Subject: Six-axis collaborative arm for our dealer range

Hello,

We are a small machining and assembly firm that sells automation through dealers. They ask for a six-axis collaborative robot arm to tend machines and pack parts. We expect to sell 1,500 a year.

It must carry 5 kg, gripper included, with the centre of mass on the tool axis and up to 50 mm beyond the tool face. With the tool pointing down we need 800 mm from shoulder axis to tool axis. Each joint should turn at least 150° either way from upright, at 130°/s in the three joints nearest the base and 160°/s in the wrist. Repeatability should be ±0.1 mm. Two people lift the arm onto its pedestal, so 28 kg is the limit.

It works indoors near coolant mist (IP54) and beside people without a fence. Contact must stay within ISO/TS 15066, and no joint may leave an open gap for fingers. If power fails at standstill, the arm must hold its load after sinking no more than 40 mm at the tool.

Our cabinet supplies 48 V and a CAN bus through one cable, fused at 12 A. A usual cycle should take 200 W. The pedestal has four M8 threads on a 150 mm circle, with two 6 mm dowels on the same circle, midway between threads. The tool face is ISO 9409-1-50-4-M6, and grippers plug into an eight-pin M8 socket beside it.

Dealers have ordinary hand tools and must be able to change a joint on site.

Parts and labour should stay under 4,500 dollars without the cabinet. We can pay for a tool above 30,000 dollars only where it makes at least 4,000 pieces a year. Our fitters work at benches, without assembly machines.

Regards,
Product manager

## Design

## What the shoulder and wrist must hold

The centre distances are 408 mm from shoulder to elbow, 376 mm to the first wrist axis and 102.5 mm to the tool axis. With the tool down, that gives 886 mm of reach.

The hardest pose turns the wrist so that the load lies farthest out. The payload's centre is then √(102.5² + 144²) = 177 mm from J4, because the tool face is 94 mm from J5's axis and the load 50 mm beyond it. I estimate 5.0 kg for a large joint and 1.55 kg for a small one.

- J4: payload, last joint and tool end add up to 10.1 N m.
- J3: about 49 N m.
- J2: 10.1 N m from the wrist, 53.5 from its 6.95 kg acting at J4, 12 from J5, 20 from elbow, forearm and J4, and 22 from J3 and the upper arm. Together that is about 118 N m.

J1 carries no gravity torque on an upright pedestal.

## Two joint sizes, not one or three

| Option | Result at the brief's limits |
|---|---|
| One large size | Three heavier wrist joints add 10 kg and 83 N m at J2: 34 kg and 201 N m. Too heavy. |
| Three sizes, a middle one for J3 | J3 is lighter, but its housing die makes only 1,500 a year. |
| **Two sizes, three of each** | 4,500 of each housing a year, which pays for the dies. |

Each joint is a closed T-shaped drive. One neighbour bolts to the output at one end of the barrel, the other to a port on the side. The T makes most of the arm's bends, so only the elbow needs a casting of its own.

## Gear, motor and brake in one barrel

Backlash rules out an ordinary planetary reducer: 3 arc minutes at 0.96 m is 0.8 mm. A strain wave gear has practically none, and its hollow centre leaves room for the wires. A crossed roller bearing takes the limb's tilting load in one row.

| | J1 to J3 | J4 to J6 |
|---|---|---|
| Worst holding torque | 118 N m | 10.1 N m |
| Joint rated / peak | 135 / 207 N m | 11 / 34 N m |
| Gear average / repeated peak | 140 / 217 N m | 14 / 36 N m |
| Ratio | 120 | 100 |
| Motor torque, needed before losses / continuous | 0.98 / 1.5 N m | 0.10 / 0.42 N m |
| Joint speed | 150°/s | 180°/s |
| Motor speed, needed / rated | 3000 / 3600 rpm | 3000 / 3800 rpm |
| Brake slip at the joint | 227 N m | 36 N m |

A spring-applied friction brake would hold without sinking, but six at 8 to 10 W each would take a quarter of the 200 W. Instead a 2 W solenoid holds a 6 mm pin clear. Without power the pin drops between five spokes on the motor shaft. The spoked wheel sits between two friction linings and slips when stopped at speed. In a large joint that is 2 × 0.4 × 140 N × 16.9 mm = 1.9 N m at the motor.

One spoke pitch is 72° at the motor, so 0.6° at a large joint and 0.7° at a small one. If J2, J3 and J4 all use it up, the tool sinks 10.1 + 5.8 + 2.2 ≈ 18 mm before the pins catch. Any slip of the wheels after that adds to it. Linings at 0.35, their lowest friction, slip at 199 N m in a large joint and 31.5 in a small one. Without gear friction that adds 10.1 × 118/81 + 5.8 × 49/150 + 2.2 × 10.1/21.4 ≈ 18 mm, which makes 36 mm in all, or 41 if tolerance or wear lets the springs out by 0.16 mm and costs them a tenth of their force. Three spokes would let the tool sink 59 mm. More spokes make the wheel heavier, and the stress of its blow grows with the root of its inertia: in a large joint about 1410 MPa with five spokes and 1500 with six, where the steel yields. The pin's drop between the spokes at full speed, and their strength under the blow, must be tested.

Two magnetic encoders share one board. One reads the motor, the other the wire tube, which turns with the output and gives the true joint angle.

## Limbs from tube

A cast upper arm would need a large tool for 1,500 pieces. Drawn tube needs none. The upper tube is 86 mm across with a 4 mm wall. At its weakest section, through the pin holes, 207 N m gives about 12 MPa, or 37 MPa at a hole's edge. Flanges are bonded into both tubes. Two pins at each end set the angle while the glue cures and lock the joint should the bond fail.

## A joint that a dealer can unbolt

Bolts from inside would mean stripping the drive. Instead, ten hexagon screws stand loosely in the port. Their heads pass through keyholes in the output flange, a twist of 10° (12° in the small size) traps them, and a flat spanner tightens them through the gap. In a large joint 4.5 mm heads stand in 6 mm of height.

That gap would admit fingers and mist. A slit acetal ring fills it, and a rubber band presses the ring against the housing. Foam gaskets seal the caps.

The upper arm's ends use ten socket screws under a snap-on collar.

## Materials and processes

| Pieces | Material | Process and what it asks |
|---|---|---|
| Housings | aluminium A380 | die cast: drafted walls and ribbed pockets; bearing and gear seats bored |
| Base, elbow | aluminium A356 | gravity die cast, since 1,500 a year can't carry a pressure die; the elbow has a sand core |
| Arm tubes | aluminium 6061-T6 | turned from drawn tube, pin holes drilled in a jig |
| Output and forearm flanges | aluminium 7075-T6 | turned, keyholes milled, anodised |
| Carriers, gear cases, front plates, upper arm flanges, tool end | aluminium 6061-T6 | turned, drilled |
| Motor shafts | steel C45 | turned, ground; hardened seal track |
| Brake wheels | 42CrMo4 | laser cut, hardened, ground flat |
| Caps, collars | PC-ABS | injection moulded |
| Sliding rings | acetal | injection moulded |
| Bands, grommets | NBR | compression moulded |

Gears, bearings, frameless motors, solenoids, springs, seals and connectors are bought.

## Four wires through six joints

With limited rotation, slip rings aren't needed. A power pair and a CAN pair run through each hollow shaft and twist between rubber grommets, by 1260° a metre in a large joint and 1700° in a small one; a life test must show that they bear it. AWG16 serves the large joints. Behind a 5 A fuse at J3, thinner wire serves the wrist. The tool board supplies the gripper socket.

## Building and servicing

The gear is meshed in plain sight on the bench, with the wave generator last, and then slides into the housing as a unit. Carrier, brake, encoders and drive board follow from the cap end. The arm is built outward from the base.

To change a joint, a dealer takes off the caps, frees the wires, pulls band and ring aside, removes the locating screw, loosens ten screws and twists. The upper arm's ends come apart by their socket screws.

## Check against the brief

| Target | Verdict |
|---|---|
| 5 kg, 50 mm beyond the face | Met by calculation: J2 118 of 135 N m, J4 10.1 of 11 N m, 8.7 of it from the payload, so the estimated rest could grow by 60% |
| Reach 800 mm | Met: 886 mm |
| 150° each way | Met by each joint alone: 175°; some poses are barred, where the wrist would meet the upper arm or the arm its pedestal |
| 130 and 160°/s | Met by motor speed: 150 and 180°/s; near people the speed cap may allow less |
| ±0.1 mm | To be tested |
| 28 kg | Met by estimate: about 24 kg; to be weighed |
| IP54 | To be tested, also whether coolant cracks the PC-ABS, which would then need replacing |
| ISO/TS 15066 | To be tested |
| No open joint gaps | Met: ring and band fill the 7.5 and 5.5 mm |
| Sinking 40 mm | Not shown: 18 mm until the pins catch, 36 mm once the falling arm has slipped its brakes, but 41 mm with springs a tenth weak; a higher least force has to be worked out against the spokes' strength; to be tested |
| 48 V, CAN, 12 A fuse | Voltage and bus met; peak current missed if J2 and J3 lift together at full speed: (118 + 49) N m x 2.6 rad/s / 48 V = 9.0 A before losses, about 12 A at 75% gear efficiency, and motor losses come on top. The controller must cap the arm's total current |
| 200 W | To be tested |
| Pedestal, tool face, M8 socket | Met: four M8 holes and two 6 mm dowel holes on 150 mm, four M6 threads on 50 mm, eight pins |
| Joint change with hand tools | Missed at J1, whose wires must be soldered to the base socket: a plug inside the base must replace the solder. Its place, and a grip that keeps it out of the wires' twist, have to be worked out. Otherwise met: a spare joint comes with the wires already in its hollow shaft, since their bus plug is fitted after threading; recalibration follows |
| 4,500 dollars | Not costed; two joint sizes, tube limbs and gravity castings serve it |
| Tooling limit | Housing dies make 4,500 each; base and elbow dies make 1,500 and the collar mould 3,000, so none of these may cost over 30,000 dollars; tool prices not costed |

These weak spots remain:

- J4 has only 8% in hand, so a longer gripper needs a lighter load.
- Contact is sensed from motor current, without torque sensors, so gear friction blurs it. Near people the controller caps the speed at what contact tests allow, which lengthens the cycle.
- There are no hard stops. The controller limits wire twist and keeps the wrist off the upper arm when the elbow folds. These limits must be safety-rated, which isn't shown yet.
- The power terminals aren't keyed; only markings prevent a swap. That each board's suppressor diode survives one until the fuse opens is still to be proved.
- Freeing a brake by hand means removing the cap and supporting the limb. For someone trapped that is too slow, so a quick release is missed: each cap needs a sealed pull that lifts the pin from outside, marked to hold the limb first, since it then falls. How it catches the plunger's knob as the cap goes on, the slack that lets the pin drop, and its seal have to be worked out.
- The elbow's feeder neck is slightly thin for its heaviest section, so it must be thickened, and the first casting should be cut open there.

The model that follows has neither the pull nor the plug yet. The pull protects people, and without the plug no dealer could change J1 on an arm already sold, so both hold up its release. So do the contact tests that set the speed cap, and the tests of the spokes.

design.py (build123d, millimetres) builds the pieces and their assembly, and ends with product, the parts list, where each made piece names the folder of its shop programs. Its other words: bodies: what moves as one, the first standing still; joins: how the copies of a body hold; joints: a tree, each at 0 in the pose drawn; holds_by: the pair that keeps a setting, or hand, or load; stops: copies that meet at the end of a range; couples: gears, screws, belts and cables; order: each copy with the way it comes from, and how far; show: about six seconds of the product at work; stands: false if it is held, hung or bolted down; mounted: what a wall, door or bench holds; yearly: how many are made in a year; spec: the ratings, loads, sizes and flows of such a product; drives: what moves each axis; tools: tool points with their payload; unit: two parts of one bought reducer or screw; harnesses: wires and cables with their ends, holds and runs, cut to length; tolerances: datums, sizes and fits that matter, by piece. Part 1 of 3:

FILE: design.py
"""Six-axis collaborative arm, 5 kg: three large and three small drive modules, two tubes, an elbow, a base and a tool end."""

from math import cos, hypot, radians, sin, tan
from types import SimpleNamespace as Sizes

from build123d import *


# ---- Axes
SHOULDER_HEIGHT = 122
SHOULDER_OFFSET = 140.5
UPPER_ARM = 408
ELBOW_OFFSET = 121.5
FOREARM = 376
WRIST_OFFSET = 102.5
TOOL_OFFSET = 94
JOINT_RANGE = 175  # each way from the upright zero

UPPER_ARM_SLOPE = 36
FOREARM_SLOPE = 124
WRIST_SLOPE = 4
TOOL_LEAN = 4

# ---- ISO metric screws
PITCH = {2: 0.4, 2.5: 0.45, 3: 0.5, 4: 0.7, 5: 0.8, 6: 1, 8: 1.25}
CLEARANCE = {2: 2.4, 2.5: 2.9, 3: 3.4, 4: 4.5, 5: 5.5, 6: 6.6, 8: 9}
SOCKET_HEAD = {2: 3.8, 2.5: 4.5, 3: 5.5, 4: 7, 5: 8.5, 6: 10}
COUNTERBORE = {3: 6, 4: 7.5, 6: 11}
HEX_KEY = {2: 1.5, 2.5: 2, 3: 2.5, 4: 3, 5: 4, 6: 5}
HEX_HEAD = {3: (5.5, 2), 5: (8, 3.5)}
CAPTIVE_WASHER = {3: (6, 0.5), 5: (9, 1)}  # ISO 10673, small series
PAN_HEAD = {2: (4, 1.6), 2.5: (5, 2.1), 3: (5.6, 2.4)}
BUTTON_HEAD = {2.5: (4.7, 1.4), 3: (5.7, 1.65)}
POST_FLATS, STUD = {2.5: 5, 3: 5.5}, 4
SUNK_HEAD = 2.24  # times the thread, ISO 10642

# ---- Fits, on the radius
SLIP = 0.015
CENTRE_FIT = 0.003  # the pilots of gear and carrier, and the bearing rings that slide into place
SPIGOT_FIT = 0.05
BOND = 0.025
PRESS = 0.013
BEARING_FIT = 0.003  # k5
RUBBER_FIT = 0.15
BAND_STRETCH = 0.01  # of the radius
LEAD_IN = 0.5
DRAFT = 1.5

# ---- Absolute encoder rings: a master and a nonius track of narrow poles on a steel back, whose field dies away within 3 mm
NARROW_RING = Sizes(inner=10, outer=17, read_r=13.48, pairs=32, pole=1.5, reader="iC-MU150")
WIDE_RING = Sizes(inner=20.5, outer=28, read_r=24.27, pairs=64, pole=1.28, reader="iC-MU")

# ---- Drive modules: z runs along the joint toward the cap, x toward the port, from where the two cross
LARGE = Sizes(
    name="Large", peak=207, speed=150,
    gear_size=25, ratio=120, rated=135, gear_limits=(140, 217, 395),  # N m; the gear's average, repeated peak and momentary torque
    barrel_r=60.5, waist_r=59.2, wall=3.5, nose=-60.5, rim_low=35, rim_high=64, blend=2.5,
    crease=((-62, -56), (-32, -44), (2, -32), (34, -40), (62, -62)),
    top=85, cap_r=59.5, cap_wall=2.5, cap_roof=3.2, cap_edge=5, cap_tie=1.4, cap_screw=8,
    port_x=72.5, port_r=59, gap=7.5, land=2,
    spigot_r=56, recess=6, port_circle=49.5, port_m=5, port_screw=16, lock_m=3, port_rings=(16, 41), port_rib=3, port_boss=8, port_floor=(57.8, 60),
    flange_t=7.5, hub_r=38, pilot_r=21, keyhole_d=10, twist=10, flange_circle=30, flange_m=6, flange_screw=16, dowel=(5, 12),
    roller_r=55, roller_w=18, roller_pitch_r=40, roller_d=7, case_circle=50, case_n=12, case_screw=45, unit_screw=20, case_bore_r=33.5,
    gear_r=42.5, gear_w=10, teeth_r=31.75, cup=22, gear_circle=37.5, gear_n=12, gear_m=4, gear_screw=25,
    boss_r=20, boss_bore_r=10, boss_t=5, boss_circle=15, boss_n=8, boss_m=6, boss_screw=16, boss_pin=(4, 10), boss_pins=(17, 4),
    cam_hub=(17, 4), key=Sizes(width=3, length=10, depth=1.8), clip=Sizes(t=1.2, root_r=11.45, width=3, lug=4.4, hole=2, edge=1.7),  # DIN 6885 A and DIN 471
    plate_t=4, cord=1.5, cord_groove=2, seal=(32, 4), bearing="6805", shaft_r=12.5, bearing_r=18.5, bearing_w=7, shoulder_r=14.25, shaft_bore_r=8.5,
    stack_z=4.5, stack=23, end_turns=5.5, stator_bore_r=31.5, stator_rim=2.2, rotor_bore_r=25.5, rear_z=34, retainer_t=1.5,
    sleeve=4, rib=7.5, deck=36, carrier_top=43, carrier_r=55, carrier_screws=(75, 165, 255, 345), carrier_screw=16, wire_notch=(44, 15),
    springs=((0.5, 3), (0.35, 5), (0.15, 4)), brake_newtons=140, friction_r=19, pin_r=36, brake_at=105, wheel_r=19.5, spoke=(8.5, 2.4), motor_ring=WIDE_RING,
    tube_d=15, tube_wall=1, tube_bearing=(21, 4), tube_hub=(9.5, 17.5), tube_circle=13.5,
    post_circle=43, posts=(25, 150, 295), post_m=3, standoff_circle=50, standoffs=(45, 135, 225, 315), standoff=35,
    board_r=54, leads_at=210, leads_slot=12, leads_clear=10, phase_gauge=16,
    terminals=(28, -27), bus_sockets=((34, 10), (0, 15)), fuse_amps=12, phase_amps=10, lead_lengths=(14, 28, 52, 38),
    board_ways={16: 2.5, 20: -2.5}, port_ways={16: 2.8, 20: -3.2},  # where the bus passes, by its power pair's gauge
)
SMALL = Sizes(
    name="Small", peak=34, speed=180,
    gear_size=14, ratio=100, rated=11, gear_limits=(14, 36, 70),
    barrel_r=38, waist_r=37.1, wall=2.7, nose=-46, rim_low=22, rim_high=43, blend=4,
    crease=((-39, -41), (-20, -31), (2, -22), (22, -28.5), (39, -44)),
    top=63, cap_r=37.6, cap_wall=2, cap_roof=2, cap_edge=3, cap_tie=7, cap_screw=6,
    port_x=51, port_r=37, gap=5.5, land=1.5,
    spigot_r=35, recess=5, port_circle=30, port_m=3, port_screw=12, lock_m=2.5, port_rings=(11, 24.5), port_rib=2, port_boss=6, port_floor=(37.3, 37.9),
    flange_t=6, hub_r=22.5, pilot_r=13, keyhole_d=6.8, twist=12, flange_circle=18, flange_m=3, flange_screw=12, dowel=(3, 8),
    roller_r=35, roller_w=12, roller_pitch_r=23.5, roller_d=4, case_circle=31, case_n=6, case_screw=35, unit_screw=12, case_bore_r=19,
    gear_r=25, gear_w=6, teeth_r=17.8, cup=18.5, gear_circle=22, gear_n=6, gear_m=3, gear_screw=16,
    boss_r=11.5, boss_bore_r=5.5, boss_t=3, boss_circle=8.5, boss_n=6, boss_m=4, boss_screw=10, boss_pin=(3, 8), boss_pins=(9.2, 3),
    cam_hub=(10.5, 3), key=Sizes(width=2, length=6, depth=1.2), clip=Sizes(t=1, root_r=6.7, width=2.1, lug=3.5, hole=1.7, edge=1.4),
    plate_t=3, cord=1, cord_groove=1.3, seal=(21, 3), bearing="6802", shaft_r=7.5, bearing_r=12, bearing_w=5, shoulder_r=8.75, shaft_bore_r=4.5,
    stack_z=2, stack=14, end_turns=4, stator_bore_r=17.5, stator_rim=1.6, rotor_bore_r=13, rear_z=20.5, retainer_t=1,
    sleeve=3, rib=6.5, deck=22.5, carrier_top=27, carrier_r=33.5, carrier_screws=(90, 210, 330), carrier_screw=10, wire_notch=(26.5, 14),
    springs=((0.25, 3), (0.3, 3), (0.12, 3)), brake_newtons=40, friction_r=12.5, pin_r=24.5, brake_at=120, wheel_r=12.5, spoke=(5, 1.8), motor_ring=NARROW_RING,
    tube_d=8, tube_wall=0.5, tube_bearing=(12, 3.5), tube_hub=(5.5, 12), tube_circle=8.5,
    post_circle=29.5, posts=(30, 150, 270), post_m=2.5, standoff_circle=29.5, standoffs=(60, 180, 300), standoff=30,
    board_r=33, leads_at=240, leads_slot=10, leads_clear=4, phase_gauge=20,
    terminals=(14.5, -20.5), bus_sockets=((19.5, 8), (12.5, 9)), fuse_amps=5, phase_amps=2, lead_lengths=(11, 27, 30, 30),
    board_ways={20: 0}, port_ways={20: 0},
)
PORT_SCREWS = (30, 60, 90, 120, 150, 210, 240, 270, 300, 330)  # the locating screw stands at 0
BEAD, BEAD_HEIGHT = 0.7, 3
GASKET, GASKET_SQUEEZED = 1.5, 1.1  # closed-cell foam
GROOVE_PITCH, GROOVE_WIDTH, GROOVE_DEPTH = 5, 2, 1
NAME_FIELD = (16, 44)  # half axes
WELL_R, CAP_M = 3.2, 3
RING_SLIT, LOCK_THREAD, SLOT_CORNER = 1.5, 7, 3.5
FLANGE_SCREWS, DOWEL_AT = 8, 22.5
CUP_WALL, SLOTS, POLES = 0.45, 18, 20
AIR_GAP, MAGNET_OVERHANG = 0.6, 2
SPLINE_PILOT, ROLLER_PILOT, SEAL_STOP, RUNNING_GAP = 1.5, 1.5, 0.6, 0.8
UNIT_SCREWS = (0, 180)  # hold the roller bearing on the gear case outside the housing
RETAINER = Sizes(lap=1.5, nip=0.2, circle=5, rim=3.5, m=2.5, screw=6, screws=(60, 180, 300))  # lap and circle count from the bearing's rim
BRAKE_KEY = Sizes(width=2, length=6, depth=1.2, hub=1)  # DIN 6885 A
FRICTION_T, WHEEL_T, PLATE_T, SPOKES = 0.8, 1.5, 0.8, 5
CATCH_R, CATCH_PAST = 5, 0.7  # the hollow in a spoke's flank, and the tip's reach past the pin's centre
SPRING_HEIGHT, SPRING_PRELOAD, BRAKE_SPRING_FREE, BEARING_SPRING_FREE = 1, 0.4, 2.6, 1.8
WHEEL_Z, SHAFT_END = 2.5, 10  # above the carrier
HUB_FLATS_AT = 90  # from the keyway
NUT_PITCH, NUT_SLOT, RELIEF, RELIEF_DEPTH = 0.5, (3, 1.2), 0.9, 0.4
RING_T, READER_T, READ_GAP = 1.5, 0.9, 0.4
OUTPUT_HUB = Sizes(r=12, t=3.6, sleeve=1.2, m=2, screw=4, screws=(165, 255))
LOWER_POST, UPPER_POST, BOARD_T = 11, 8, 1.6
SHIM = Sizes(bore=3, d=6, t=0.3)  # DIN 988, under the lower posts; chosen from 0.1 to 0.5 to set the motor encoder's reading gap
LEADS_NOTCH, ENCODER_SOCKET, BRAKE_SOCKET_X, SOCKETS_INSET = (14, 4), (3.7, 19), -5, 8.5
SMALL_MOTOR_SOCKET = Sizes(at=(-26.3, -8.6), heading=305, peg=4.32, peg_d=3)  # Molex Micro-Fit 43650
HUB_T, HUB_M, HUB_SCREW, BUSH = 2.5, 2.5, 8, 1.5
LIP, BUS_HOLE = 1, {16: 3.6, 20: 2.2}  # a grommet's lips, and the hole that grips the four bus wires
SOLENOID = Sizes(r=7, length=10.5, foot=1, plunger_r=3, plunger=6, float=0.1, rod_r=1, neck_r=2, knob_r=3, knob=6.5, stroke=2.2)
BRACKET = Sizes(inner=-5.5, foot=3.2, outer=8, under=4.5, seat=9.5, top=10.5, length=21, screw_x=5.6, screw_y=7.8, m=2.5)
BRACKET_DOWEL = Sizes(d=2.5, length=8, y=3.8, hole=4.6)
BRAKE_PIN = Sizes(r=3, play=0.03, shoulder=BRACKET.seat + SOLENOID.stroke, m=3, stud=4.5, relief=1.3)

for j in (LARGE, SMALL):
    j.face = j.nose - j.gap - j.recess  # the output flange's mating face
    j.roller_top = j.nose + j.roller_w
    j.seat = j.roller_top + j.cup  # the gear case meets the housing here
    j.gear_top = j.seat + j.gear_w
    j.case_face, j.roller_pilot_r = j.roller_top - ROLLER_PILOT, j.roller_pitch_r + 4
    j.preload_z = j.gear_top + SEAL_STOP + j.seal[1] + 0.2
    j.front_z = j.preload_z + SPRING_HEIGHT
    j.front_top = j.front_z + j.bearing_w
    j.front_boss = j.stack_z - MAGNET_OVERHANG - RUNNING_GAP
    j.stack_top = j.stack_z + j.stack
    j.lip_r = j.gear_r - j.stator_rim + 0.6
    j.rear_top = j.rear_z + j.bearing_w
    j.retainer_r, j.retainer_floor = j.bearing_r + RETAINER.circle + RETAINER.rim, j.rear_top - RETAINER.nip
    j.brake_key_z = j.rear_top + BRAKE_KEY.length / 2 + 0.2
    j.cam_r = j.shaft_r - 0.5
    j.cam_start, j.cam_top = j.seat - j.cam_hub[1], j.gear_top - 0.5
    j.key_z = (j.cam_start + j.cam_top) / 2
    j.clip_groove = (j.clip.root_r, j.cam_start - j.clip.t - 0.1, j.cam_start)  # root, from, to
    j.shaft_start = j.clip_groove[1] - j.clip.edge
    j.shaft_end = j.carrier_top + SHAFT_END
    j.tube_pocket = (j.tube_bearing[0] / 2 + CENTRE_FIT, j.shaft_end - j.tube_bearing[1] - SPRING_HEIGHT)  # radius, floor
    j.brake_r = j.shaft_r + 2
    j.encoder_z = j.carrier_top + SHIM.t + LOWER_POST
    j.output_ring_z = j.encoder_z + BOARD_T + READER_T + READ_GAP
    j.board_z = j.encoder_z + BOARD_T + UPPER_POST
    j.carrier_circle = j.case_circle - 1
    j.lock_z = j.recess / 2 + 0.3
    j.tube_start, j.tube_end = j.face + HUB_T, j.board_z - 2 * LIP
    j.board_hole_r = j.tube_d / 2 + 1
    j.wire_x = (j.gear_r + j.sleeve + j.barrel_r - j.wall) / 2 - 0.5
    j.ribs = [(k + 0.5) * 360 / j.case_n for k in range(j.case_n)]
    j.motor_bearing = (2 * j.shaft_r, 2 * j.bearing_r, j.bearing_w)
    j.notch, j.notch_z = 2 * j.lock_m, j.lock_z - j.lock_m
    j.gasket = (j.barrel_r + 0.5, j.barrel_r - j.wall)
    j.friction_bore_r = j.brake_r + 0.25
    j.brake_spring = (j.brake_r + 0.2, j.friction_r - 0.3, *j.springs[0])  # radii, thickness, waves
    j.preload_spring = (j.bearing_r - 1.8, j.bearing_r - 0.2, *j.springs[1])
    j.tube_spring = (j.tube_bearing[0] / 2 - 1, j.tube_bearing[0] / 2 - 0.1, *j.springs[2])
    j.set_z = j.output_ring_z + RING_T + OUTPUT_HUB.t / 2
    j.plate_z = j.carrier_top + WHEEL_Z + WHEEL_T + FRICTION_T
    j.spring_top = j.plate_z + PLATE_T + SPRING_HEIGHT
    j.hub_flats, j.flats_z = 2 * j.brake_r - 1.4, j.plate_z - 0.6
    j.relief = (j.shaft_r - RELIEF_DEPTH, j.spring_top - RELIEF, j.spring_top)
    j.encoder_r = j.motor_ring.outer + 3
    j.port_thread = j.port_screw - j.flange_t + 2.5
    j.case_thread = j.case_screw + j.gear_m - j.roller_w - j.cup + 2
    j.unit_thread = j.unit_screw + j.gear_m - j.roller_w + ROLLER_PILOT + 2
    j.gear_thread = j.gear_screw - j.plate_t - j.gear_w + 1.5
    j.carrier_thread = j.carrier_screw - j.carrier_top + j.deck + 1.5
    j.roller_thread = 2 * j.roller_w / 3

# ---- Base
BASE_R, BASE_T, BASE_NECK_R, BASE_BLEND = 86, 20, 60, 6
BASE_BOLT_R, BASE_BOLT_M = 75, 8
BASE_ROOM_R, BASE_DOWEL_D, BASE_DOWEL_DEPTH = 41, 6, 10
BASE_POCKET = Sizes(r=71, width=16, depth=13, sweep=8, angles=(22, 158, 202, 248, 292, 338))
BASE_FACE = SHOULDER_HEIGHT + LARGE.face
BOSS_WIDTH, BOSS_HEIGHT, BOSS_END = 36, 39, 88
SOCKET = Sizes(z=20, flange=30, t=2.5, holes=23, m=3, barrel_d=22, barrel=11, tail_d=19, tail=10, bore=20, thread=7)
BASE_GROMMET = Sizes(depth=34, length=6, bus=(0, -2), earth=(0, 5), earth_d=1.8)
COVER_R, COVER_T, COVER_SINK, COVER_CIRCLE, COVER_M, COVER_THREAD, COVER_SCREWS = 59.5, 1.5, 4, 49, 3, 6, (45, 135, 225, 315)
COVER_GROOVE, COVER_GASKET = (55, 60), (55.5, 59.5)  # radii
EARTH_R, EARTH_Z, EARTH_AT, EARTH_M, EARTH_THREAD, EARTH_POCKET, EARTH_LUG = 46, 14, 180, 4, 9, 16, 0.8

# ---- Upper arm and forearm
UPPER_TUBE = Sizes(r=43, end_r=44.5, end=20, bore_r=39, seat_r=39.5, seat=32, start=14, pin_z=25.5)
FORE_TUBE = Sizes(r=36, end_r=37, end=20, bore_r=32.5, seat_r=34, seat=22, start=SMALL.recess + SMALL.gap, pin_z=12)
ARM_FLANGE_T, ARM_SCREW, BOND_LINE = 9, 18, 0.06
TUBE_PIN = Sizes(d=4, length=8, angles=(90, 270))  # across each bonded seat
SNAP_Z, SNAP_WIDTH, SNAP_DEPTH = 6.2, 1.6, 0.6
BARB, BARB_SWEEP, BARBS = 0.4, 12, (60, 180, 300)
COLLAR_LENGTH, COLLAR_END_R, COLLAR_WALL = 25, 47, 2.2
ELBOW_RIM = LARGE.gap - LARGE.nose - ELBOW_OFFSET
ELBOW_PORT_X, ELBOW_THROAT, ELBOW_WALL = 61, 2, 5
ELBOW_RINGS, ELBOW_MOUTHS = (22, 18), (38, 22)  # behind the large and the small port
ELBOW_PLATE, ELBOW_BOSS, ELBOW_FILLET = 9, 12, 2  # the large ring is cored down to a plate between the bosses of its threads
ELBOW_SOLID = 35  # degrees each way from the throat, where the ring stays full and feeds the small one
UPPER_TUBE.length = UPPER_ARM - 2 * (LARGE.port_x - LARGE.recess + UPPER_TUBE.start)
FORE_TUBE.length = FOREARM - ELBOW_PORT_X - SMALL.port_x - 2 * SMALL.gap

# ---- Tool end, in the last module's coordinates
TOOL_SEAM, TOOL_JOINT, TOOL_SHOULDER = -61, -63.5, -86.5
TOOL_TOP_R, TOOL_LOW_R, TOOL_SPIGOT_R, TOOL_RING_BORE_R = 36.5, 35.5, 34.5, 21.5
TOOL_ROOM_R, TOOL_LEDGE, TOOL_LEDGE_R, TOOL_FLOOR = 26, -79, 20, -82.5
TOOL_SCREW_R, TOOL_SCREW_N, TOOL_SCREW_M, TOOL_SCREW, TOOL_THREAD = 30.5, 12, 2.5, 12, 6.5
TOOL_BOARD_R, TOOL_BOARD_CIRCLE, TOOL_BOARD_M, TOOL_BOARD_THREAD, TOOL_BOARD_SCREWS = 25.5, 22.5, 2, 5, (90, 270)
TOOL_SOCKET = Sizes(z=-70, seat=35, thread=8, pitch=1, tail=8, collar_d=11, length=12)
TOOL_CAP = Sizes(r=5.2, start=4, end=14, grooves=24)
TOOL_PLUGS = Sizes(power=(-3, 4), bus=(-3, -3), lines=(3.2, 0))
TOOL_GROMMET = 6
ISO9409 = Sizes(r=31.5, circle=25, m=6, thread=8, pin_d=6, pin_depth=6, recess_r=15.75, recess=6)  # ISO 9409-1-50-4-M6

UP = (Align.CENTER, Align.CENTER, Align.MIN)
DOWN = (Align.CENTER, Align.CENTER, Align.MAX)
OUTWARD = (Align.MIN, Align.CENTER)
FLIP = Rot(180, 0, 0)
RADIAL = Rot(0, 90, 0)


# ---- Sketches and patterns

def polar(r, angle, z=0):
    return (r * cos(radians(angle)), r * sin(radians(angle)), z)


def evenly(count, first=0):
    return [first + k * 360 / count for k in range(count)]


def around(r, angles, z, facing=Location()):
    """Places on a bolt circle."""
    return [Rot(0, 0, a) * Pos(r, 0, z) * facing for a in angles]


def taper(depth, angle=DRAFT):
    return depth * tan(radians(angle))


def chamfered(corners):
    """Corners (r, z) or (r, z, chamfer) as plain points."""
    points = []
    for k, (r, z, *edge) in enumerate(corners):
        for r1, z1, *_ in (corners[k - 1], corners[(k + 1) % len(corners)]) if edge else ():
            share = edge[0] / hypot(r1 - r, z1 - z)
            points.append((r + (r1 - r) * share, z + (z1 - z) * share))
        points += [] if edge else [(r, z)]
    return points


def half_section(corners):
    """The sketch of a turned piece, on the XZ plane."""
    return Face(Wire.make_polygon([(r, 0, z) for r, z in chamfered(corners)]))


def ring_section(inner, outer, low, high, *edge):
    return [(inner, low, *edge), (outer, low, *edge), (outer, high, *edge), (inner, high, *edge)]


def groove_corners(r, root, low, high):
    return [(r, low), (root, low), (root, high), (r, high)]


def turned(corners):
    with BuildPart() as piece:
        revolve(half_section(corners), Axis.Z)
    return piece.part


def tap(places, m, depth):
    """Blind threads, drilled three pitches deeper."""
    with Locations(*places):
        Cylinder(m / 2, depth, align=DOWN, mode=Mode.SUBTRACT)
        Cylinder((m - PITCH[m]) / 2, depth + 3 * PITCH[m], align=DOWN, mode=Mode.SUBTRACT)


def drill(places, d, depth):
    with Locations(*places):
        Cylinder(d / 2, depth, align=DOWN, mode=Mode.SUBTRACT)


def countersink(places, m, depth):
    drill(places, CLEARANCE[m], depth)
    with Locations(*places):
        Cone(0, SUNK_HEAD * m / 2, SUNK_HEAD * m / 2, align=DOWN, mode=Mode.SUBTRACT)


def port_recess(j):
    return [(0, 0), (j.spigot_r, 0), (j.spigot_r, j.recess - LEAD_IN), (j.spigot_r + LEAD_IN, j.recess), (0, j.recess)]


def cut_port(j, at):
    """The female side of a connection: recess, ten threads and the notch of the locating screw."""
    revolve(at * half_section(port_recess(j)), Axis(at), mode=Mode.SUBTRACT)
    tap([at * p for p in around(j.port_circle, PORT_SCREWS, 0)], j.port_m, j.port_thread)
    with Locations(at * Pos(j.spigot_r, 0, j.notch_z)):
        Box(10, j.notch, j.recess, align=UP, mode=Mode.SUBTRACT)


def cut_keyholes(j, face):
    """The male side of a connection: ten keyholes and the thread of the locating screw."""
    with BuildSketch(Plane.XY.offset(face)) as keyholes:
        for a in PORT_SCREWS:
            SlotArc(Edge.make_three_point_arc(*(polar(j.port_circle, a + j.twist * k / 2) for k in range(3))), CLEARANCE[j.port_m])
            with Locations(polar(j.port_circle, a + j.twist)):
                Circle(j.keyhole_d / 2)
    extrude(keyholes.sketch, j.flange_t, dir=(0, 0, 1), mode=Mode.SUBTRACT)
    tap([Pos(j.spigot_r, 0, face + j.lock_z) * RADIAL], j.lock_m, LOCK_THREAD)


# ---- Housing, cap and seals of a module

def rim_plane(j, lift=0):
    return Plane((0, 0, (j.rim_low + j.rim_high) / 2 + lift), x_dir=(2 * j.barrel_r, 0, j.rim_high - j.rim_low), z_dir=(j.rim_low - j.rim_high, 0, 2 * j.barrel_r))


def port_place(j, x=None):
    """The port's mating face: z out of the port, x toward the locating screw."""
    return Plane(((x or j.port_x) - j.recess, 0, 0), x_dir=(0, 0, 1), z_dir=(1, 0, 0)).location


def rim_section(j, r, lift):
    """Where the slanted rim, lifted, cuts a cylinder."""
    plane = rim_plane(j, lift)
    return Face(Wire(Edge.make_ellipse(r / plane.z_dir.Z, r, plane)))


def tee(j, stock=0):
    with BuildPart() as blank:
        with Locations((0, 0, j.nose - stock)):
            Cylinder(j.barrel_r, j.top - j.nose, align=UP, rotation=(0, 0, 180))
        split(bisect_by=rim_plane(j), keep=Keep.BOTTOM)
        with BuildSketch(Plane(port_place(j, j.recess))):
            Circle(j.port_r)
        extrude(amount=j.port_x + stock)
    return blank.part


def style(j, piece):
    """The blend of port and barrel, the waist below a wavy crease, and the bead at the rim."""
    fillet([e for e in piece.edges().filter_by(GeomType.BSPLINE) if abs(hypot((e @ 0.5).Y, (e @ 0.5).Z) - j.port_r) < 0.01 and abs(hypot((e @ 0.5).X, (e @ 0.5).Y) - j.barrel_r) < 0.01], j.blend)
    with BuildPart() as waist:
        with BuildSketch(Plane.XZ):
            with BuildLine():
                Spline(*j.crease)
                Polyline(j.crease[-1], (j.crease[-1][0], j.nose - 5), (j.crease[0][0], j.nose - 5), j.crease[0])
            make_face()
        extrude(amount=j.barrel_r + 2, both=True)
        Cylinder(j.waist_r, 2 * j.top, mode=Mode.SUBTRACT)
    add(waist.part, mode=Mode.SUBTRACT)
    with BuildPart() as bead:
        loft([rim_section(j, j.barrel_r - 0.3, -BEAD_HEIGHT), rim_section(j, j.barrel_r + BEAD, -1), rim_section(j, j.barrel_r + BEAD, 0)], ruled=True)
        Cylinder(j.barrel_r - 1, 2 * j.top, mode=Mode.SUBTRACT)
    add(bead.part)


def housing_skin(j, stock=0):
    with BuildPart() as skin:
        add(tee(j, stock))
        style(j, skin)
    return skin.part


def rear_room(j, stock=0):
    """What the rear core leaves: the room under the cap, and the pockets between stator sleeve, ribs and wall."""
    floor, rib_top, wall_r, sleeve_r = j.seat + j.sleeve, j.deck - 2, j.barrel_r - j.wall, j.gear_r + j.sleeve
    with BuildPart() as room:
        revolve(half_section([(0, j.deck + stock), (sleeve_r, j.deck + stock), (sleeve_r + taper(j.deck + stock - floor), floor, 1),
                              (wall_r - taper(j.rim_high - floor, 1), floor, 1), (wall_r + taper(2, 1), j.rim_high + 2), (0, j.rim_high + 2)]), Axis.Z)
        with BuildPart(mode=Mode.SUBTRACT):
            for a in j.ribs:
                with BuildSketch(Plane.YZ.rotated((0, 0, a))):
                    with Locations((0, floor - 1)):
                        Trapezoid(j.rib + 2 * taper(j.deck - floor, 1), j.deck + stock - floor + 1, 89, align=(Align.CENTER, Align.MIN))
                extrude(amount=j.barrel_r)
            revolve(half_section([(j.carrier_r + 0.2, rib_top), (j.barrel_r + 5, rib_top), (j.barrel_r + 5, rib_top + 5), (j.carrier_r - 0.3, rib_top + 5)]), Axis.Z, mode=Mode.SUBTRACT)
    return room.part


def port_room(j):
    """What the port's core leaves: two rings of pockets between ribs, and the wire window."""
    inner, middle = j.port_rings
    half, mouth, inward = j.port_rib / 2, j.port_x - j.recess + 1, port_place(j) * Pos(0, 0, 1) * FLIP
    with BuildSketch() as cells:
        Circle(j.spigot_r - 1.2)
        Circle(middle + half, mode=Mode.SUBTRACT)
        Circle(middle - half)
        Circle(inner + half, mode=Mode.SUBTRACT)
        Rectangle(middle - half, inner + 2 * j.port_rib, align=OUTWARD, mode=Mode.SUBTRACT)
        Polygon((0, 0), *(polar(min(middle, 31), a)[:2] for a in range(-30, 31, 10)), align=None, mode=Mode.SUBTRACT)
        with Locations(*around(0, (*PORT_SCREWS, 0, 180), 0)):
            Rectangle(j.port_r, j.port_rib, align=OUTWARD, mode=Mode.SUBTRACT)
        with Locations(*around(j.port_circle + j.port_m, PORT_SCREWS, 0)):
            SlotCenterToCenter(2 * j.port_m, j.port_boss, mode=Mode.SUBTRACT)
    with BuildPart() as pockets:
        for cell in cells.sketch.faces():
            reach = max(cell.bounding_box().max.Y, -cell.bounding_box().min.Y)
            extrude(cell, mouth - (j.port_floor[0] ** 2 - reach**2) ** 0.5 + 1, taper=1, clean=False)
    with BuildPart() as window:
        with BuildSketch():
            with Locations(((middle - inner) / 2, 0)):
                SlotOverall(middle + inner - j.port_rib, inner)
        extrude(amount=mouth - j.gear_r - j.sleeve - 2, taper=DRAFT)
        Cone(inner - half - 0.2, inner - half - 1, mouth - j.gear_r - j.sleeve - 2, align=UP)
    with BuildPart() as room:
        add(inward * pockets.part)
        Cone(*j.port_floor, 2 * j.port_r, rotation=(0, 0, 180), mode=Mode.SUBTRACT)
        add(inward * window.part)
    return room.part


def housing_bore(j):
    """Seats of the roller bearing, of gear and stator, and of the carrier's spigot."""
    return [(0, j.nose), (j.roller_r + LEAD_IN, j.nose), (j.roller_r + SLIP, j.nose + LEAD_IN), (j.roller_r + SLIP, j.seat), (j.gear_r + SLIP, j.seat, LEAD_IN),
            (j.gear_r + SLIP, j.stack_top), (j.lip_r, j.stack_top), (j.lip_r, j.deck + 1), (0, j.deck + 1)]


def housing(j):
    with BuildPart() as piece:
        add(tee(j))
        add(rear_room(j), mode=Mode.SUBTRACT)
        add(port_room(j), mode=Mode.SUBTRACT)
        revolve(half_section(housing_bore(j)), Axis.Z, mode=Mode.SUBTRACT)
        cut_port(j, port_place(j))
        tap(around(j.case_circle, j.ribs, j.seat, FLIP), j.gear_m, j.case_thread)
        tap(around(j.carrier_circle, j.carrier_screws, j.deck), j.gear_m, j.carrier_thread)
        style(j, piece)
    return piece.part


def cap_dome(j, inset=0, roof=0):
    with BuildPart() as dome:
        with Locations((0, 0, j.rim_low - 5)):
            Cone(j.cap_r - inset + taper(5), j.cap_r - inset - taper(j.top - roof - j.rim_low), j.top - roof - j.rim_low + 5, align=UP)
        fillet(dome.edges().sort_by(Axis.Z)[-1], j.cap_edge - inset)
    return dome.part


def cap_room(j):
    """The inside of the cap, less the bosses that stand on the standoffs."""
    seat = j.carrier_top + j.standoff
    with BuildPart() as room:
        add(cap_dome(j, j.cap_wall, j.cap_roof))
        with BuildSketch(Plane.XY.offset(seat)):
            with Locations(*around(j.standoff_circle, j.standoffs, 0)):
                Circle(WELL_R + 1.3)
                Rectangle(j.cap_r - j.standoff_circle, j.cap_tie, align=OUTWARD)
        extrude(amount=j.top - seat, taper=-DRAFT, mode=Mode.SUBTRACT)
    return room.part


def cap_skin(j):
    floor = j.carrier_top + j.standoff + j.cap_wall
    with BuildPart() as skin:
        add(cap_dome(j))
        split(bisect_by=rim_plane(j, GASKET_SQUEEZED), keep=Keep.TOP)
        loft([rim_section(j, j.barrel_r + BEAD, GASKET_SQUEEZED), rim_section(j, j.barrel_r + BEAD - 0.1, BEAD_HEIGHT), rim_section(j, j.cap_r - 1.2, BEAD_HEIGHT + 2.5)], ruled=True)
        if j is LARGE:
            with BuildSketch(Plane.XY.offset(j.top)):
                with GridLocations(GROOVE_PITCH, 0, 20, 1):
                    Rectangle(GROOVE_WIDTH, 2 * j.cap_r)
                Circle(j.cap_r - j.cap_edge - 1.5, mode=Mode.INTERSECT)
                Ellipse(*NAME_FIELD, mode=Mode.SUBTRACT)
                with Locations(*around(j.standoff_circle, j.standoffs, 0)):
                    Circle(WELL_R + 1.4, mode=Mode.SUBTRACT)
            extrude(amount=-GROOVE_DEPTH, mode=Mode.SUBTRACT)
        with Locations(*around(j.standoff_circle, j.standoffs, floor)):
            Cone(WELL_R - 0.2, WELL_R, j.top - floor, align=UP, mode=Mode.SUBTRACT)
        drill(around(j.standoff_circle, j.standoffs, floor), CLEARANCE[CAP_M], j.cap_wall)
    return skin.part


def cap(j):
    with BuildPart() as piece:
        add(cap_skin(j))
        add(cap_room(j), mode=Mode.SUBTRACT)
    return piece.part


def gasket(j):
    stretch = 1 / rim_plane(j).z_dir.Z
    with BuildPart() as piece:
        with BuildSketch():
            for r, mode in zip(j.gasket, (Mode.ADD, Mode.SUBTRACT)):
                Ellipse(r * stretch, r, mode=mode)
        extrude(amount=GASKET)
    return piece.part


def sliding_ring_section(j):
    low, high = j.nose - j.gap, j.nose
    return [(j.spigot_r - 0.1, low), (j.spigot_r + 1, low), (j.spigot_r + 1.06, high - j.land), (j.spigot_r + 1.6, high - j.land), (j.spigot_r + 1.6, high), (j.spigot_r, high)]


def sliding_ring(j):
    """Slit, so that it springs into the spanner gap."""
    with BuildPart() as piece:
        revolve(half_section(sliding_ring_section(j)), Axis.Z)
        with Locations((-j.spigot_r, 0, j.nose)):
            Box(6, RING_SLIT, 3 * j.gap, mode=Mode.SUBTRACT)
    return piece.part


def band_section(j):
    """As moulded, before it is stretched on. Its shoulder presses the sliding ring on the housing's nose, and its lip covers the ring's slit and wipes the nose."""
    bore, lip = ((j.spigot_r + step) * (1 - BAND_STRETCH) for step in (1, 1.6))
    low, shoulder, tip, r = j.nose - j.gap, j.nose - j.land + 2 * RUBBER_FIT, j.nose + RUBBER_FIT, j.port_r + 0.1
    return [(bore, low), (r, low), (r, tip, 0.3), (lip, tip), (lip, shoulder), (bore, shoulder)]


# ---- Output side of a module

def flange_section(j):
    return [(j.tube_hub[0], j.face + HUB_T, 0.3), (j.tube_hub[1] + 0.2, j.face + HUB_T), (j.tube_hub[1] + 0.2, j.face), (j.spigot_r - SPIGOT_FIT, j.face, LEAD_IN),
            (j.spigot_r - SPIGOT_FIT, j.face + j.flange_t), (j.hub_r, j.face + j.flange_t), (j.hub_r, j.nose, 0.3), (j.pilot_r - SLIP, j.nose),
            (j.pilot_r - SLIP, j.nose + 2, LEAD_IN), (j.tube_hub[0], j.nose + 2, 0.3)]


def flange(j):
    screws = around(j.flange_circle, evenly(FLANGE_SCREWS), j.face, FLIP)
    with BuildPart() as piece:
        revolve(half_section(flange_section(j)), Axis.Z)
        cut_keyholes(j, j.face)
        drill(screws, CLEARANCE[j.flange_m], j.nose - j.face)
        drill(screws, COUNTERBORE[j.flange_m], j.flange_m + 0.5)
        drill(around(j.flange_circle, [DOWEL_AT], j.face, FLIP), j.dowel[0] + 0.02, j.nose - j.face)
        drill(around(j.tube_circle, evenly(4, 45), j.face, FLIP), HUB_M, j.nose + 2 - j.face)
    return piece.part


def tube_hub_section(j):
    boss, rim = j.tube_hub
    mouth = j.tube_d / 2 - j.tube_wall
    return [(mouth, j.face + BUSH), (mouth + BUSH, j.face + BUSH), (mouth + BUSH, j.face, 0.2), (rim, j.face), (rim, j.face + HUB_T, 0.3), (boss - SLIP, j.face + HUB_T), (boss - SLIP, j.face + 10, LEAD_IN),
            (j.tube_d / 2, j.face + 10, 0.3), (j.tube_d / 2, j.tube_start), (mouth, j.tube_start)]


def tube_hub(j):
    with BuildPart() as piece:
        revolve(half_section(tube_hub_section(j)), Axis.Z)
        countersink(around(j.tube_circle, evenly(4, 45), j.face, FLIP), HUB_M, HUB_T)
    return piece.part


def wire_bush(j):
    mouth = j.tube_d / 2 - j.tube_wall
    with BuildPart() as piece:
        revolve(half_section([(mouth, -BUSH), (mouth + 2.1, -BUSH, 0.3), (mouth + 2.1, 0), (mouth + BUSH - SPIGOT_FIT, 0), (mouth + BUSH - SPIGOT_FIT, BUSH - 0.1, 0.3), (mouth, BUSH - 0.1)]), Axis.Z)
        fillet(piece.edges().filter_by(GeomType.CIRCLE).group_by(Axis.Z)[0].sort_by(SortBy.RADIUS)[0], BUSH)
    return piece.part


def wire_tube_section(j):
    bore, r = j.tube_d / 2 - j.tube_wall, j.tube_d / 2 - BOND
    return [(bore, j.tube_start), (r, j.tube_start), (r, j.tube_end - 1), (r - 0.25, j.tube_end), (bore, j.tube_end)]


def boss_pins(j, z):
    r, count = j.boss_pins
    return around(r, evenly(count, 180 / j.boss_n), z)


def roller_outer_ring(j):
    r, h, mid = j.roller_pitch_r + 0.25, j.roller_d * 0.7, j.nose + j.roller_w / 2
    screws = around(j.case_circle, (*j.ribs, *UNIT_SCREWS), j.nose, FLIP)
    with BuildPart() as piece:
        revolve(half_section([(r, j.nose), (j.roller_r, j.nose, 0.3), (j.roller_r, j.case_face, LEAD_IN), (j.roller_pilot_r, j.case_face), (j.roller_pilot_r, j.roller_top, 0.3),
                              (r, j.roller_top), (r, mid + h), (r + h, mid), (r, mid - h)]), Axis.Z)
        drill(screws, CLEARANCE[j.gear_m], j.roller_w)
        drill(screws, COUNTERBORE[j.gear_m], j.gear_m + 0.5)
    return piece.part


def roller_inner_ring(j):
    r, h, mid, pilot = j.roller_pitch_r, j.roller_d * 0.7, j.nose + j.roller_w / 2, j.boss_bore_r - SLIP
    with BuildPart() as piece:
        revolve(half_section([(j.shaft_bore_r, j.nose + 2.3), (j.pilot_r, j.nose + 2.3), (j.pilot_r, j.nose, LEAD_IN), (r - 0.25, j.nose), (r - 0.25, mid - h), (r, mid - h), (r + h, mid), (r, mid + h),
                              (r - 0.25, mid + h), (r - 0.25, j.roller_top), (pilot, j.roller_top), (pilot, j.roller_top + 2, 0.3), (j.shaft_bore_r, j.roller_top + 2)]), Axis.Z)
        drill(around(j.flange_circle, evenly(FLANGE_SCREWS), j.nose, FLIP), j.flange_m, j.roller_thread)
        drill(around(j.boss_circle, evenly(j.boss_n), j.roller_top), j.boss_m, j.roller_thread)
        drill(around(j.flange_circle, [DOWEL_AT], j.nose, FLIP), j.dowel[0] - 0.015, j.dowel[1] / 2)
        drill(boss_pins(j, j.roller_top), j.boss_pin[0] - 0.015, j.boss_pin[1] - j.boss_t + 0.2)
    return piece.part



def ring_gear(j):
    """One pilot centres it in the gear case; the other centres the front plate, and with it the motor shaft."""
    bore, low, face = j.teeth_r + 0.05, j.seat - SPLINE_PILOT, j.gear_top - SPLINE_PILOT
    with BuildPart() as piece:
        revolve(half_section([(bore, low, 0.3), (j.case_bore_r, low, 0.3), (j.case_bore_r, j.seat), (j.gear_r, j.seat, 0.3), (j.gear_r, face, 0.3),
                              (j.case_bore_r, face), (j.case_bore_r, j.gear_top - 0.1, 0.3), (bore, j.gear_top - 0.1)]), Axis.Z)
        drill(around(j.gear_circle, evenly(j.gear_n), j.gear_top), CLEARANCE[j.gear_m], j.gear_w)
    return piece.part


def flexspline(j):
    """Dowels and class 12.9 screws together carry the gear's momentary torque."""
    r, low, t = j.teeth_r - 0.15, j.roller_top, CUP_WALL
    with BuildPart() as piece:
        revolve(half_section([(j.boss_bore_r, low), (j.boss_r, low), (j.boss_r, low + 1), (r - 0.2, low + 1, 1.5), (r - 0.2, j.seat - 0.5), (r, j.seat), (r, j.gear_top - 0.5), (r - t - 0.2, j.gear_top - 0.5),
                              (r - t - 0.2, low + 1 + t, 1.2), (j.boss_r, low + 1 + t), (j.boss_r, low + j.boss_t), (j.boss_bore_r, low + j.boss_t)]), Axis.Z)
        drill(around(j.boss_circle, evenly(j.boss_n), low + j.boss_t), CLEARANCE[j.boss_m], j.boss_t)
        drill(boss_pins(j, low + j.boss_t), j.boss_pin[0] + 0.02, j.boss_t)
    return piece.part


def wave_generator(j):
    r, top, ball, track = j.teeth_r - CUP_WALL - 0.45, j.cam_top, 0.07 * j.teeth_r, 0.82 * j.teeth_r
    with BuildPart() as piece:
        revolve(half_section([(j.cam_r, j.cam_start), (j.cam_hub[0], j.cam_start, 0.3), (j.cam_hub[0], j.seat), (r, j.seat, 0.3), (r, top), (track + ball, top), (track + ball, top - 2),
                              (track - ball, top - 2), (track - ball, top), (j.cam_r, top)]), Axis.Z)
        with Locations(*around(track, evenly(23), top - 2)):  # balls of the flexible bearing
            Cylinder(0.9 * ball, 1.5, align=UP)
        with Locations((0, 0, j.cam_start)):  # keyway
            Box(j.cam_r - j.key.depth + j.key.width + 0.2, j.key.width + 0.03, top - j.cam_start, align=(*OUTWARD, Align.MIN), mode=Mode.SUBTRACT)
    return piece.part


def parallel_key(key, r=0, z=0, tight=0):
    """In its seat in a shaft of radius r."""
    with BuildPart() as piece:
        with BuildSketch(Plane.YZ.offset(r - key.depth)):
            with Locations((0, z)):
                SlotOverall(key.length, key.width + 2 * tight, rotation=90)
        extrude(amount=key.width)
    return piece.part


def cam_key(j, tight=0):
    return parallel_key(j.key, j.cam_r, j.key_z, tight)


def circlip(j):
    c = j.clip
    with BuildPart() as piece:
        with BuildSketch():
            with Locations((0.2 * c.width, 0)):
                Circle(c.root_r + 0.8 * c.width)
            with Locations((0.3 - c.root_r - c.lug / 2, 0)), GridLocations(0, 1.4 * c.lug, 1, 2):
                Circle(c.lug / 2)
                Circle(c.hole / 2, mode=Mode.SUBTRACT)
            Circle(c.root_r, mode=Mode.SUBTRACT)
            Rectangle(2 * c.root_r, c.lug / 2, align=(Align.MAX, Align.CENTER), mode=Mode.SUBTRACT)
        extrude(amount=c.t)
    return piece.part


def gear_case_section(j):
    """Its two bores centre the circular spline on the roller bearing."""
    bore, pilot, relief = j.case_bore_r + CENTRE_FIT, j.roller_pilot_r + CENTRE_FIT, j.roller_top + 1
    return [(bore, relief), (pilot, relief), (pilot, j.case_face, 0.3), (j.roller_r - 0.05, j.case_face, LEAD_IN), (j.roller_r - 0.05, j.seat, 1), (bore, j.seat, 0.3)]


def gear_case(j):
    with BuildPart() as piece:
        revolve(half_section(gear_case_section(j)), Axis.Z)
        drill(around(j.case_circle, j.ribs, j.seat), CLEARANCE[j.gear_m], j.seat - j.case_face)
        tap(around(j.case_circle, UNIT_SCREWS, j.case_face, FLIP), j.gear_m, j.unit_thread)
        tap(around(j.gear_circle, evenly(j.gear_n), j.seat), j.gear_m, j.gear_thread)
    return piece.part


# ---- Motor

def front_plate_section(j, grooved=True):
    """The front bearing floats in it on a wave spring, which takes up the tolerances between gear and carrier."""
    r, low, rim, top, pilot = j.gear_r - SPIGOT_FIT, j.gear_top, j.gear_top + j.plate_t, j.front_boss, j.case_bore_r + CENTRE_FIT
    middle, seal_r, seat_r = (low + rim) / 2, j.seal[0] / 2, j.bearing_r + CENTRE_FIT
    groove = groove_corners(r, j.gear_r - 0.8 * j.cord, middle - j.cord_groove / 2, middle + j.cord_groove / 2)
    return [(seal_r - 1.2, low), (pilot, low), (pilot, low - SPLINE_PILOT, 0.2), (r, low - SPLINE_PILOT, 0.2), *(groove if grooved else []), (r, rim, 0.2), (j.bearing_r + 3, rim),
            (j.bearing_r + 3, top, LEAD_IN), (seat_r, top, 0.3), (seat_r, j.preload_z), (seal_r, j.preload_z, 0.3), (seal_r, low + SEAL_STOP), (seal_r - 1.2, low + SEAL_STOP)]


def front_plate(j):
    with BuildPart() as piece:
        revolve(half_section(front_plate_section(j)), Axis.Z)
        drill(around(j.gear_circle, evenly(j.gear_n), j.gear_top + j.plate_t), j.gear_m + 0.2, j.plate_t + SPLINE_PILOT)
    return piece.part


def shaft_section(j, stock=0):
    """The front bearing is pressed on. The rear bearing and the brake hub slide on, and the encoder hub clamps them on a fine thread."""
    journal, rear, cam_seat = j.shaft_r + BEARING_FIT + stock, j.shaft_r - CENTRE_FIT + stock, j.cam_r - CENTRE_FIT + stock
    seat, drum, collar, (pocket_r, floor) = j.rotor_bore_r - BOND, j.front_top + RUNNING_GAP, j.stack_top + MAGNET_OVERHANG, j.tube_pocket
    return [(j.shaft_bore_r, j.shaft_start), (cam_seat, j.shaft_start, LEAD_IN + stock), (cam_seat, j.cam_top), (journal, j.cam_top, 0.15 + stock), (journal, j.front_top),
            (j.shoulder_r, j.front_top), (j.shoulder_r, drum), (seat, drum, LEAD_IN), (seat, collar), (j.rotor_bore_r + 0.8, collar), (j.rotor_bore_r + 0.8, collar + 1), (j.shoulder_r, collar + 1),
            (j.shoulder_r, j.rear_z), (rear, j.rear_z), (rear, j.relief[1]), (j.shaft_r, j.spring_top), (j.shaft_r, j.shaft_end, 0.3),
            (pocket_r - stock, j.shaft_end, 0.3 + stock), (pocket_r - stock, floor), (j.shaft_bore_r, floor)]


def motor_shaft(j):
    with BuildPart() as piece:
        revolve(half_section(shaft_section(j)), Axis.Z)
        for root, low, high in (j.clip_groove, j.relief):
            revolve(half_section(ring_section(root, j.shoulder_r, low, high)), Axis.Z, mode=Mode.SUBTRACT)
        add(cam_key(j), mode=Mode.SUBTRACT)
        add(parallel_key(BRAKE_KEY, j.shaft_r, j.brake_key_z), mode=Mode.SUBTRACT)
    return piece.part


def stator(j):
    with BuildPart() as piece:
        with BuildSketch(Plane.XY.offset(j.stack_z)):
            Circle(j.gear_r)
            Circle(j.stator_bore_r, mode=Mode.SUBTRACT)
            with PolarLocations(j.stator_bore_r, SLOTS):
                Rectangle(2.4, 1.2, mode=Mode.SUBTRACT)
        extrude(amount=j.stack)
    return piece.part

def windings(j):
    inner, outer = j.stator_bore_r + 1.3, j.gear_r - j.stator_rim
    with BuildPart() as piece:
        for low in (j.stack_z - j.end_turns, j.stack_top):
            revolve(half_section(ring_section(inner, outer, low, low + j.end_turns)), Axis.Z)
        for end in (j.stack_z - j.end_turns, j.stack_top + j.end_turns):
            with Locations(*around((inner + outer) / 2, evenly(SLOTS, j.leads_at + 180 / SLOTS), end)):
                Box(outer - inner + 2, 0.8, j.end_turns, mode=Mode.SUBTRACT)
    return piece.part


def rotor(j):
    r = j.stator_bore_r - AIR_GAP
    with BuildPart() as piece:
        with BuildSketch(Plane.XY.offset(j.stack_z - MAGNET_OVERHANG)):
            Circle(r)
            Circle(j.rotor_bore_r, mode=Mode.SUBTRACT)
            with PolarLocations(r, POLES):
                Rectangle(r - j.rotor_bore_r, 0.5, mode=Mode.SUBTRACT)
        extrude(amount=j.stack + 2 * MAGNET_OVERHANG)
    return piece.part


def ball_track(r, width):
    return [(r, 0.7 * width), (r - 0.08 * width, 0.58 * width), (r - 0.08 * width, 0.42 * width), (r, 0.3 * width)]


def bearing_inner_ring(bore, outside, width):
    r = bore / 2 + 0.16 * (outside - bore)
    return turned([(bore / 2, 0, 0.2), (bore / 2, width, 0.2), (r, width), *ball_track(r, width), (r, 0)])


def bearing_outer_ring(bore, outside, width):
    shield, ring = bore / 2 + 0.16 * (outside - bore) + 0.05, outside / 2 - 0.16 * (outside - bore)
    return turned([(shield, 0.3), (ring, 0.3), (ring, 0), (outside / 2, 0, 0.3), (outside / 2, width, 0.3), (ring, width), (ring, width - 0.3), (shield, width - 0.3), *ball_track(shield, width)])


def lip_seal(j):
    r, width = j.seal[0] / 2 + RUBBER_FIT, j.seal[1]
    return turned([(j.shaft_r - 0.1, 0.6), (j.shaft_r + 0.7, 0.3), (j.shaft_r + 1.2, width - 1), (r - 1, width - 1), (r - 1, 0), (r, 0), (r, width), (j.shaft_r + 0.5, width)])


def o_ring(j):
    with BuildPart() as piece:
        Torus(j.gear_r - 0.3 * j.cord, j.cord / 2)
    return piece.part


def wave_spring(inner, outer, thickness, waves):
    wave = (SPRING_HEIGHT + SPRING_PRELOAD - thickness) / 2
    rims = [Edge.make_spline([polar(r, a, wave + wave * cos(radians(waves * a)) - SPRING_PRELOAD / 2) for a in evenly(12 * waves)], periodic=True) for r in (inner, outer)]
    with BuildPart() as piece:
        extrude(Face.make_surface_from_curves(*rims), thickness, dir=(0, 0, 1))
    return piece.part


# ---- Carrier, brake, encoders and boards

def brake_place(j):
    return Rot(0, 0, j.brake_at) * Pos(j.pin_r, 0, j.carrier_top)


def bracket_screws(z):
    return [Pos(BRACKET.screw_x, side * BRACKET.screw_y, z) for side in (-1, 1)]


def bracket_dowels(z):
    return [Pos(BRACKET.screw_x, side * BRACKET_DOWEL.y, z) for side in (-1, 1)]


def retainer_screws(j, z):
    return around(j.bearing_r + RETAINER.circle, RETAINER.screws, z)


def carrier_threads(j):
    return [(CAP_M, around(j.standoff_circle, j.standoffs, j.carrier_top)), (j.post_m, around(j.post_circle, j.posts, j.carrier_top)), (BRACKET.m, [brake_place(j) * p for p in bracket_screws(0)])]


def carrier_slots(j):
    """Angle, inner radius and width of the ways for the bus wires and the motor leads."""
    return [(0, *j.wire_notch), (j.leads_at, j.stator_bore_r, j.leads_slot)]


def carrier_section(j):
    spigot, back, seat_r, lip_r, recess_r = j.deck - 1.5, j.rear_z - j.retainer_t, j.bearing_r + CENTRE_FIT, j.bearing_r - RETAINER.lap, j.retainer_r + 0.2
    return [(lip_r, back), (j.bearing_r + 3, back, 0.3), (j.bearing_r + 3, spigot), (j.lip_r - CENTRE_FIT, spigot, 0.3), (j.lip_r - CENTRE_FIT, j.deck), (j.carrier_r, j.deck, 0.3),
            (j.carrier_r, j.carrier_top, 0.3), (recess_r, j.carrier_top, 0.3), (recess_r, j.retainer_floor), (seat_r, j.retainer_floor, 0.3), (seat_r, j.rear_z), (lip_r, j.rear_z)]


def carrier(j):
    """It holds the bearing that locates the motor shaft both ways, right beside the brake and the encoders."""
    with BuildPart() as piece:
        revolve(half_section(carrier_section(j)), Axis.Z)
        with BuildSketch(Plane.XY.offset(j.carrier_top)):
            for angle, r, width in carrier_slots(j):
                with Locations(*around(r, [angle], 0)):
                    RectangleRounded(j.carrier_r, width, SLOT_CORNER, align=OUTWARD)
        extrude(amount=j.rear_z - j.carrier_top, mode=Mode.SUBTRACT)
        drill(around(j.carrier_circle, j.carrier_screws, j.carrier_top), CLEARANCE[j.gear_m], j.carrier_top - j.deck)
        for m, places in carrier_threads(j):
            drill(places, m, j.carrier_top - j.rear_z)
        drill(retainer_screws(j, j.carrier_top), RETAINER.m, j.carrier_top - j.rear_z)
        drill([brake_place(j) * p for p in bracket_dowels(0)], BRACKET_DOWEL.d + 0.02, BRACKET_DOWEL.hole)
    return piece.part


def bearing_retainer(j):
    """The rear bearing stands proud of its seat, so this ring springs as its screws clamp it on the outer ring."""
    with BuildPart() as piece:
        with BuildSketch():
            Circle(j.retainer_r)
            Circle(j.bearing_r - RETAINER.lap, mode=Mode.SUBTRACT)
        extrude(amount=j.retainer_t)
        drill(retainer_screws(j, j.retainer_t), CLEARANCE[RETAINER.m], j.retainer_t)
    return piece.part


def brake_hub_section(j):
    seat, bore = j.carrier_top + WHEEL_Z - FRICTION_T, j.shaft_r + SLIP
    return [(bore, j.rear_top, 0.3), (j.brake_r, j.rear_top, LEAD_IN), (j.brake_r, seat - 1.5), (j.friction_r, seat - 1.5), (j.friction_r, seat), (j.brake_r, seat), (j.brake_r, j.spring_top, 0.3), (bore, j.spring_top)]


def brake_hub(j):
    """It slides on by hand, and a key carries the brake's torque."""
    with BuildPart() as piece:
        revolve(half_section(brake_hub_section(j)), Axis.Z)
        with Locations(*around(j.hub_flats / 2, evenly(2, HUB_FLATS_AT), j.flats_z)):
            Box(j.brake_r, 2 * j.brake_r, j.spring_top - j.flats_z, align=(*OUTWARD, Align.MIN), mode=Mode.SUBTRACT)
        with Locations((0, 0, j.rear_top)):
            Box(j.shaft_r + BRAKE_KEY.hub, BRAKE_KEY.width, j.spring_top - j.rear_top, align=(*OUTWARD, Align.MIN), mode=Mode.SUBTRACT)
    return piece.part


def brake_wheel(j):
    """Tapered spokes reach past the pin's centre and take it square, in a hollow of the flank.
    A strike at 3000 rpm stresses a large wheel to about 1410 MPa and a small one to 1010; at 52 HRC the steel yields at 1500."""
    (root, neck), start, reach = j.spoke, j.wheel_r - 1, j.pin_r + CATCH_PAST
    tip, catch = neck / 2 + 0.15, (j.pin_r**2 - (neck / 2 + BRAKE_PIN.r) ** 2) ** 0.5
    with BuildPart() as piece:
        with BuildSketch() as star:
            Circle(j.wheel_r)
            with PolarLocations(0, SPOKES):
                Polygon((start, -root / 2), (reach, -tip), (reach, tip), (start, root / 2), align=None)
            fillet([v for v in star.vertices() if hypot(v.X, v.Y) < reach], root)
            with PolarLocations(catch, SPOKES), GridLocations(0, neck + 2 * CATCH_R, 1, 2):
                Circle(CATCH_R, mode=Mode.SUBTRACT)
            fillet([v for v in star.vertices() if hypot(v.X, v.Y) > reach], 0.2)
            Circle(j.brake_r + 0.15, mode=Mode.SUBTRACT)
        extrude(amount=WHEEL_T)
    return piece.part


def friction_ring(j):
    """Two dry linings slip at 2 x 0.4 x the spring's force x their mean radius: 1.9 N m in a large joint, 0.35 in a small one."""
    return turned(ring_section(j.friction_bore_r, j.friction_r, 0, FRICTION_T))


def pressure_plate(j):
    """The brake hub's flats drive it, so that no slip torque reaches spring or nut."""
    with BuildPart() as piece:
        with BuildSketch():
            Circle(j.friction_r)
            with BuildSketch(mode=Mode.SUBTRACT):
                Circle(j.brake_r + 0.1)
                Rectangle(j.hub_flats + 0.2, 2 * j.friction_r, mode=Mode.INTERSECT)
        extrude(amount=PLATE_T)
    return piece.part


def encoder_hub_section(j, thread=0):
    bore, pilot, rim, seat = j.shaft_r - thread, j.motor_ring.inner - BOND, j.motor_ring.outer, j.shaft_end - RING_T
    return [(bore, j.spring_top), (rim, j.spring_top, 0.3), (rim, seat), (pilot, seat), (pilot, j.shaft_end, 0.3), (bore, j.shaft_end)]


def encoder_hub(j):
    """The slotted nut of the brake: it clamps brake hub and rear bearing against the shaft's shoulder, and the hub sets the spring's height."""
    with BuildPart() as piece:
        revolve(half_section(encoder_hub_section(j)), Axis.Z)
        with Locations((0, 0, j.shaft_end)):
            Box(2 * j.motor_ring.outer, *NUT_SLOT, align=DOWN, mode=Mode.SUBTRACT)
    return piece.part


def output_hub_section(j):
    h, bore, pilot, seat = OUTPUT_HUB, j.tube_d / 2, NARROW_RING.inner - BOND, j.output_ring_z + RING_T
    return [(bore, j.shaft_end, 0.2), (bore + h.sleeve, j.shaft_end, 0.6), (bore + h.sleeve, j.output_ring_z), (pilot, j.output_ring_z, 0.3), (pilot, seat), (h.r, seat), (h.r, seat + h.t, 0.3), (bore, seat + h.t)]


def output_hub(j):
    """It pushes the tube bearing down on its spring until a feeler gauge gives the reading gap, and two set screws hold it there. The inner ring's bond cures after that."""
    with BuildPart() as piece:
        revolve(half_section(output_hub_section(j)), Axis.Z)
        drill(around(OUTPUT_HUB.r, OUTPUT_HUB.screws, j.set_z, RADIAL), OUTPUT_HUB.m, OUTPUT_HUB.r)
    return piece.part


def encoder_ring(ring):
    return turned([(ring.inner, 0, 0.3), (ring.outer, 0), (ring.outer, RING_T), (ring.inner, RING_T)])


def bracket_profile():
    b = BRACKET
    return [(b.foot, 0), (b.outer, 0), (b.outer, b.top), (b.inner, b.top), (b.inner, b.under), (b.foot, b.under)]


def make_solenoid_bracket():
    """The pin's guide and the recess that centres the solenoid are cut in line. Two dowels take a spoke's blow into the carrier."""
    with BuildPart() as piece:
        extrude(half_section(bracket_profile()), BRACKET.length / 2, both=True)
        drill([Pos(0, 0, BRACKET.top)], 2 * BRAKE_PIN.r, BRACKET.top)
        drill([Pos(0, 0, BRACKET.top)], 2 * (SOLENOID.r + SLIP), BRACKET.top - BRACKET.seat)
        drill(bracket_screws(BRACKET.top), CLEARANCE[BRACKET.m], BRACKET.top)
        drill([at * FLIP for at in bracket_dowels(0)], BRACKET_DOWEL.d - 0.02, BRACKET_DOWEL.hole)
    return piece.part


def make_solenoid():
    s, low, pole = SOLENOID, BRACKET.seat, BRAKE_PIN.shoulder + SOLENOID.plunger
    chamber, guide = s.plunger_r + s.float, s.rod_r + s.float
    with BuildPart() as piece:
        revolve(half_section([(chamber, low), (s.r, low, 0.3), (s.r, low + s.length, 0.5), (guide, low + s.length), (guide, pole), (chamber, pole)]), Axis.Z)
        with BuildSketch(Plane.XY.offset(BRACKET.top)):
            with Locations((BRACKET.foot, 0)):
                RectangleRounded(BRACKET.outer - BRACKET.foot, BRACKET.length, 1, align=OUTWARD)
        extrude(amount=s.foot)
        drill(bracket_screws(BRACKET.top + s.foot), CLEARANCE[BRACKET.m], s.foot)
    return piece.part


def make_plunger():
    """Pulled in, as when the arm has power. Its knob stands above the drive board and frees the joint by hand. The return spring inside the solenoid isn't drawn"""
    s, low, neck = SOLENOID, BRAKE_PIN.shoulder, BRACKET.seat + SOLENOID.length + SOLENOID.stroke
    with BuildPart() as piece:
        revolve(half_section([(0, low), (s.plunger_r, low, 0.2), (s.plunger_r, low + s.plunger), (s.rod_r, low + s.plunger), (s.rod_r, neck),
                              (s.neck_r, neck), (s.neck_r, neck + s.knob - 1.5), (s.knob_r, neck + s.knob - 1.5), (s.knob_r, neck + s.knob, 0.4), (0, neck + s.knob)]), Axis.Z)
        drill([Pos(0, 0, low) * FLIP], BRAKE_PIN.m, BRAKE_PIN.stud + 0.8)
    return piece.part


def brake_pin_section(stock=0):
    p, low, top, r = BRAKE_PIN, BRACKET.under, BRAKE_PIN.shoulder, BRAKE_PIN.r - BRAKE_PIN.play + stock
    return [(0, low), (r, low, 0.2 + stock), (r, top, 0.2 + stock), (p.m / 2, top), (p.m / 2, top + p.stud, 0.4), (0, top + p.stud)]


PIN_RELIEF = (BRAKE_PIN.m / 2 - RELIEF_DEPTH, BRAKE_PIN.shoulder, BRAKE_PIN.shoulder + BRAKE_PIN.relief)


def make_brake_pin():
    """It runs in the bracket alone, and fills that bore whether raised or dropped; the plunger floats and takes no side load."""
    root, low, high = PIN_RELIEF
    with BuildPart() as piece:
        revolve(half_section(brake_pin_section()), Axis.Z)
        revolve(half_section(ring_section(root, BRAKE_PIN.r, low, high)), Axis.Z, mode=Mode.SUBTRACT)
    return piece.part
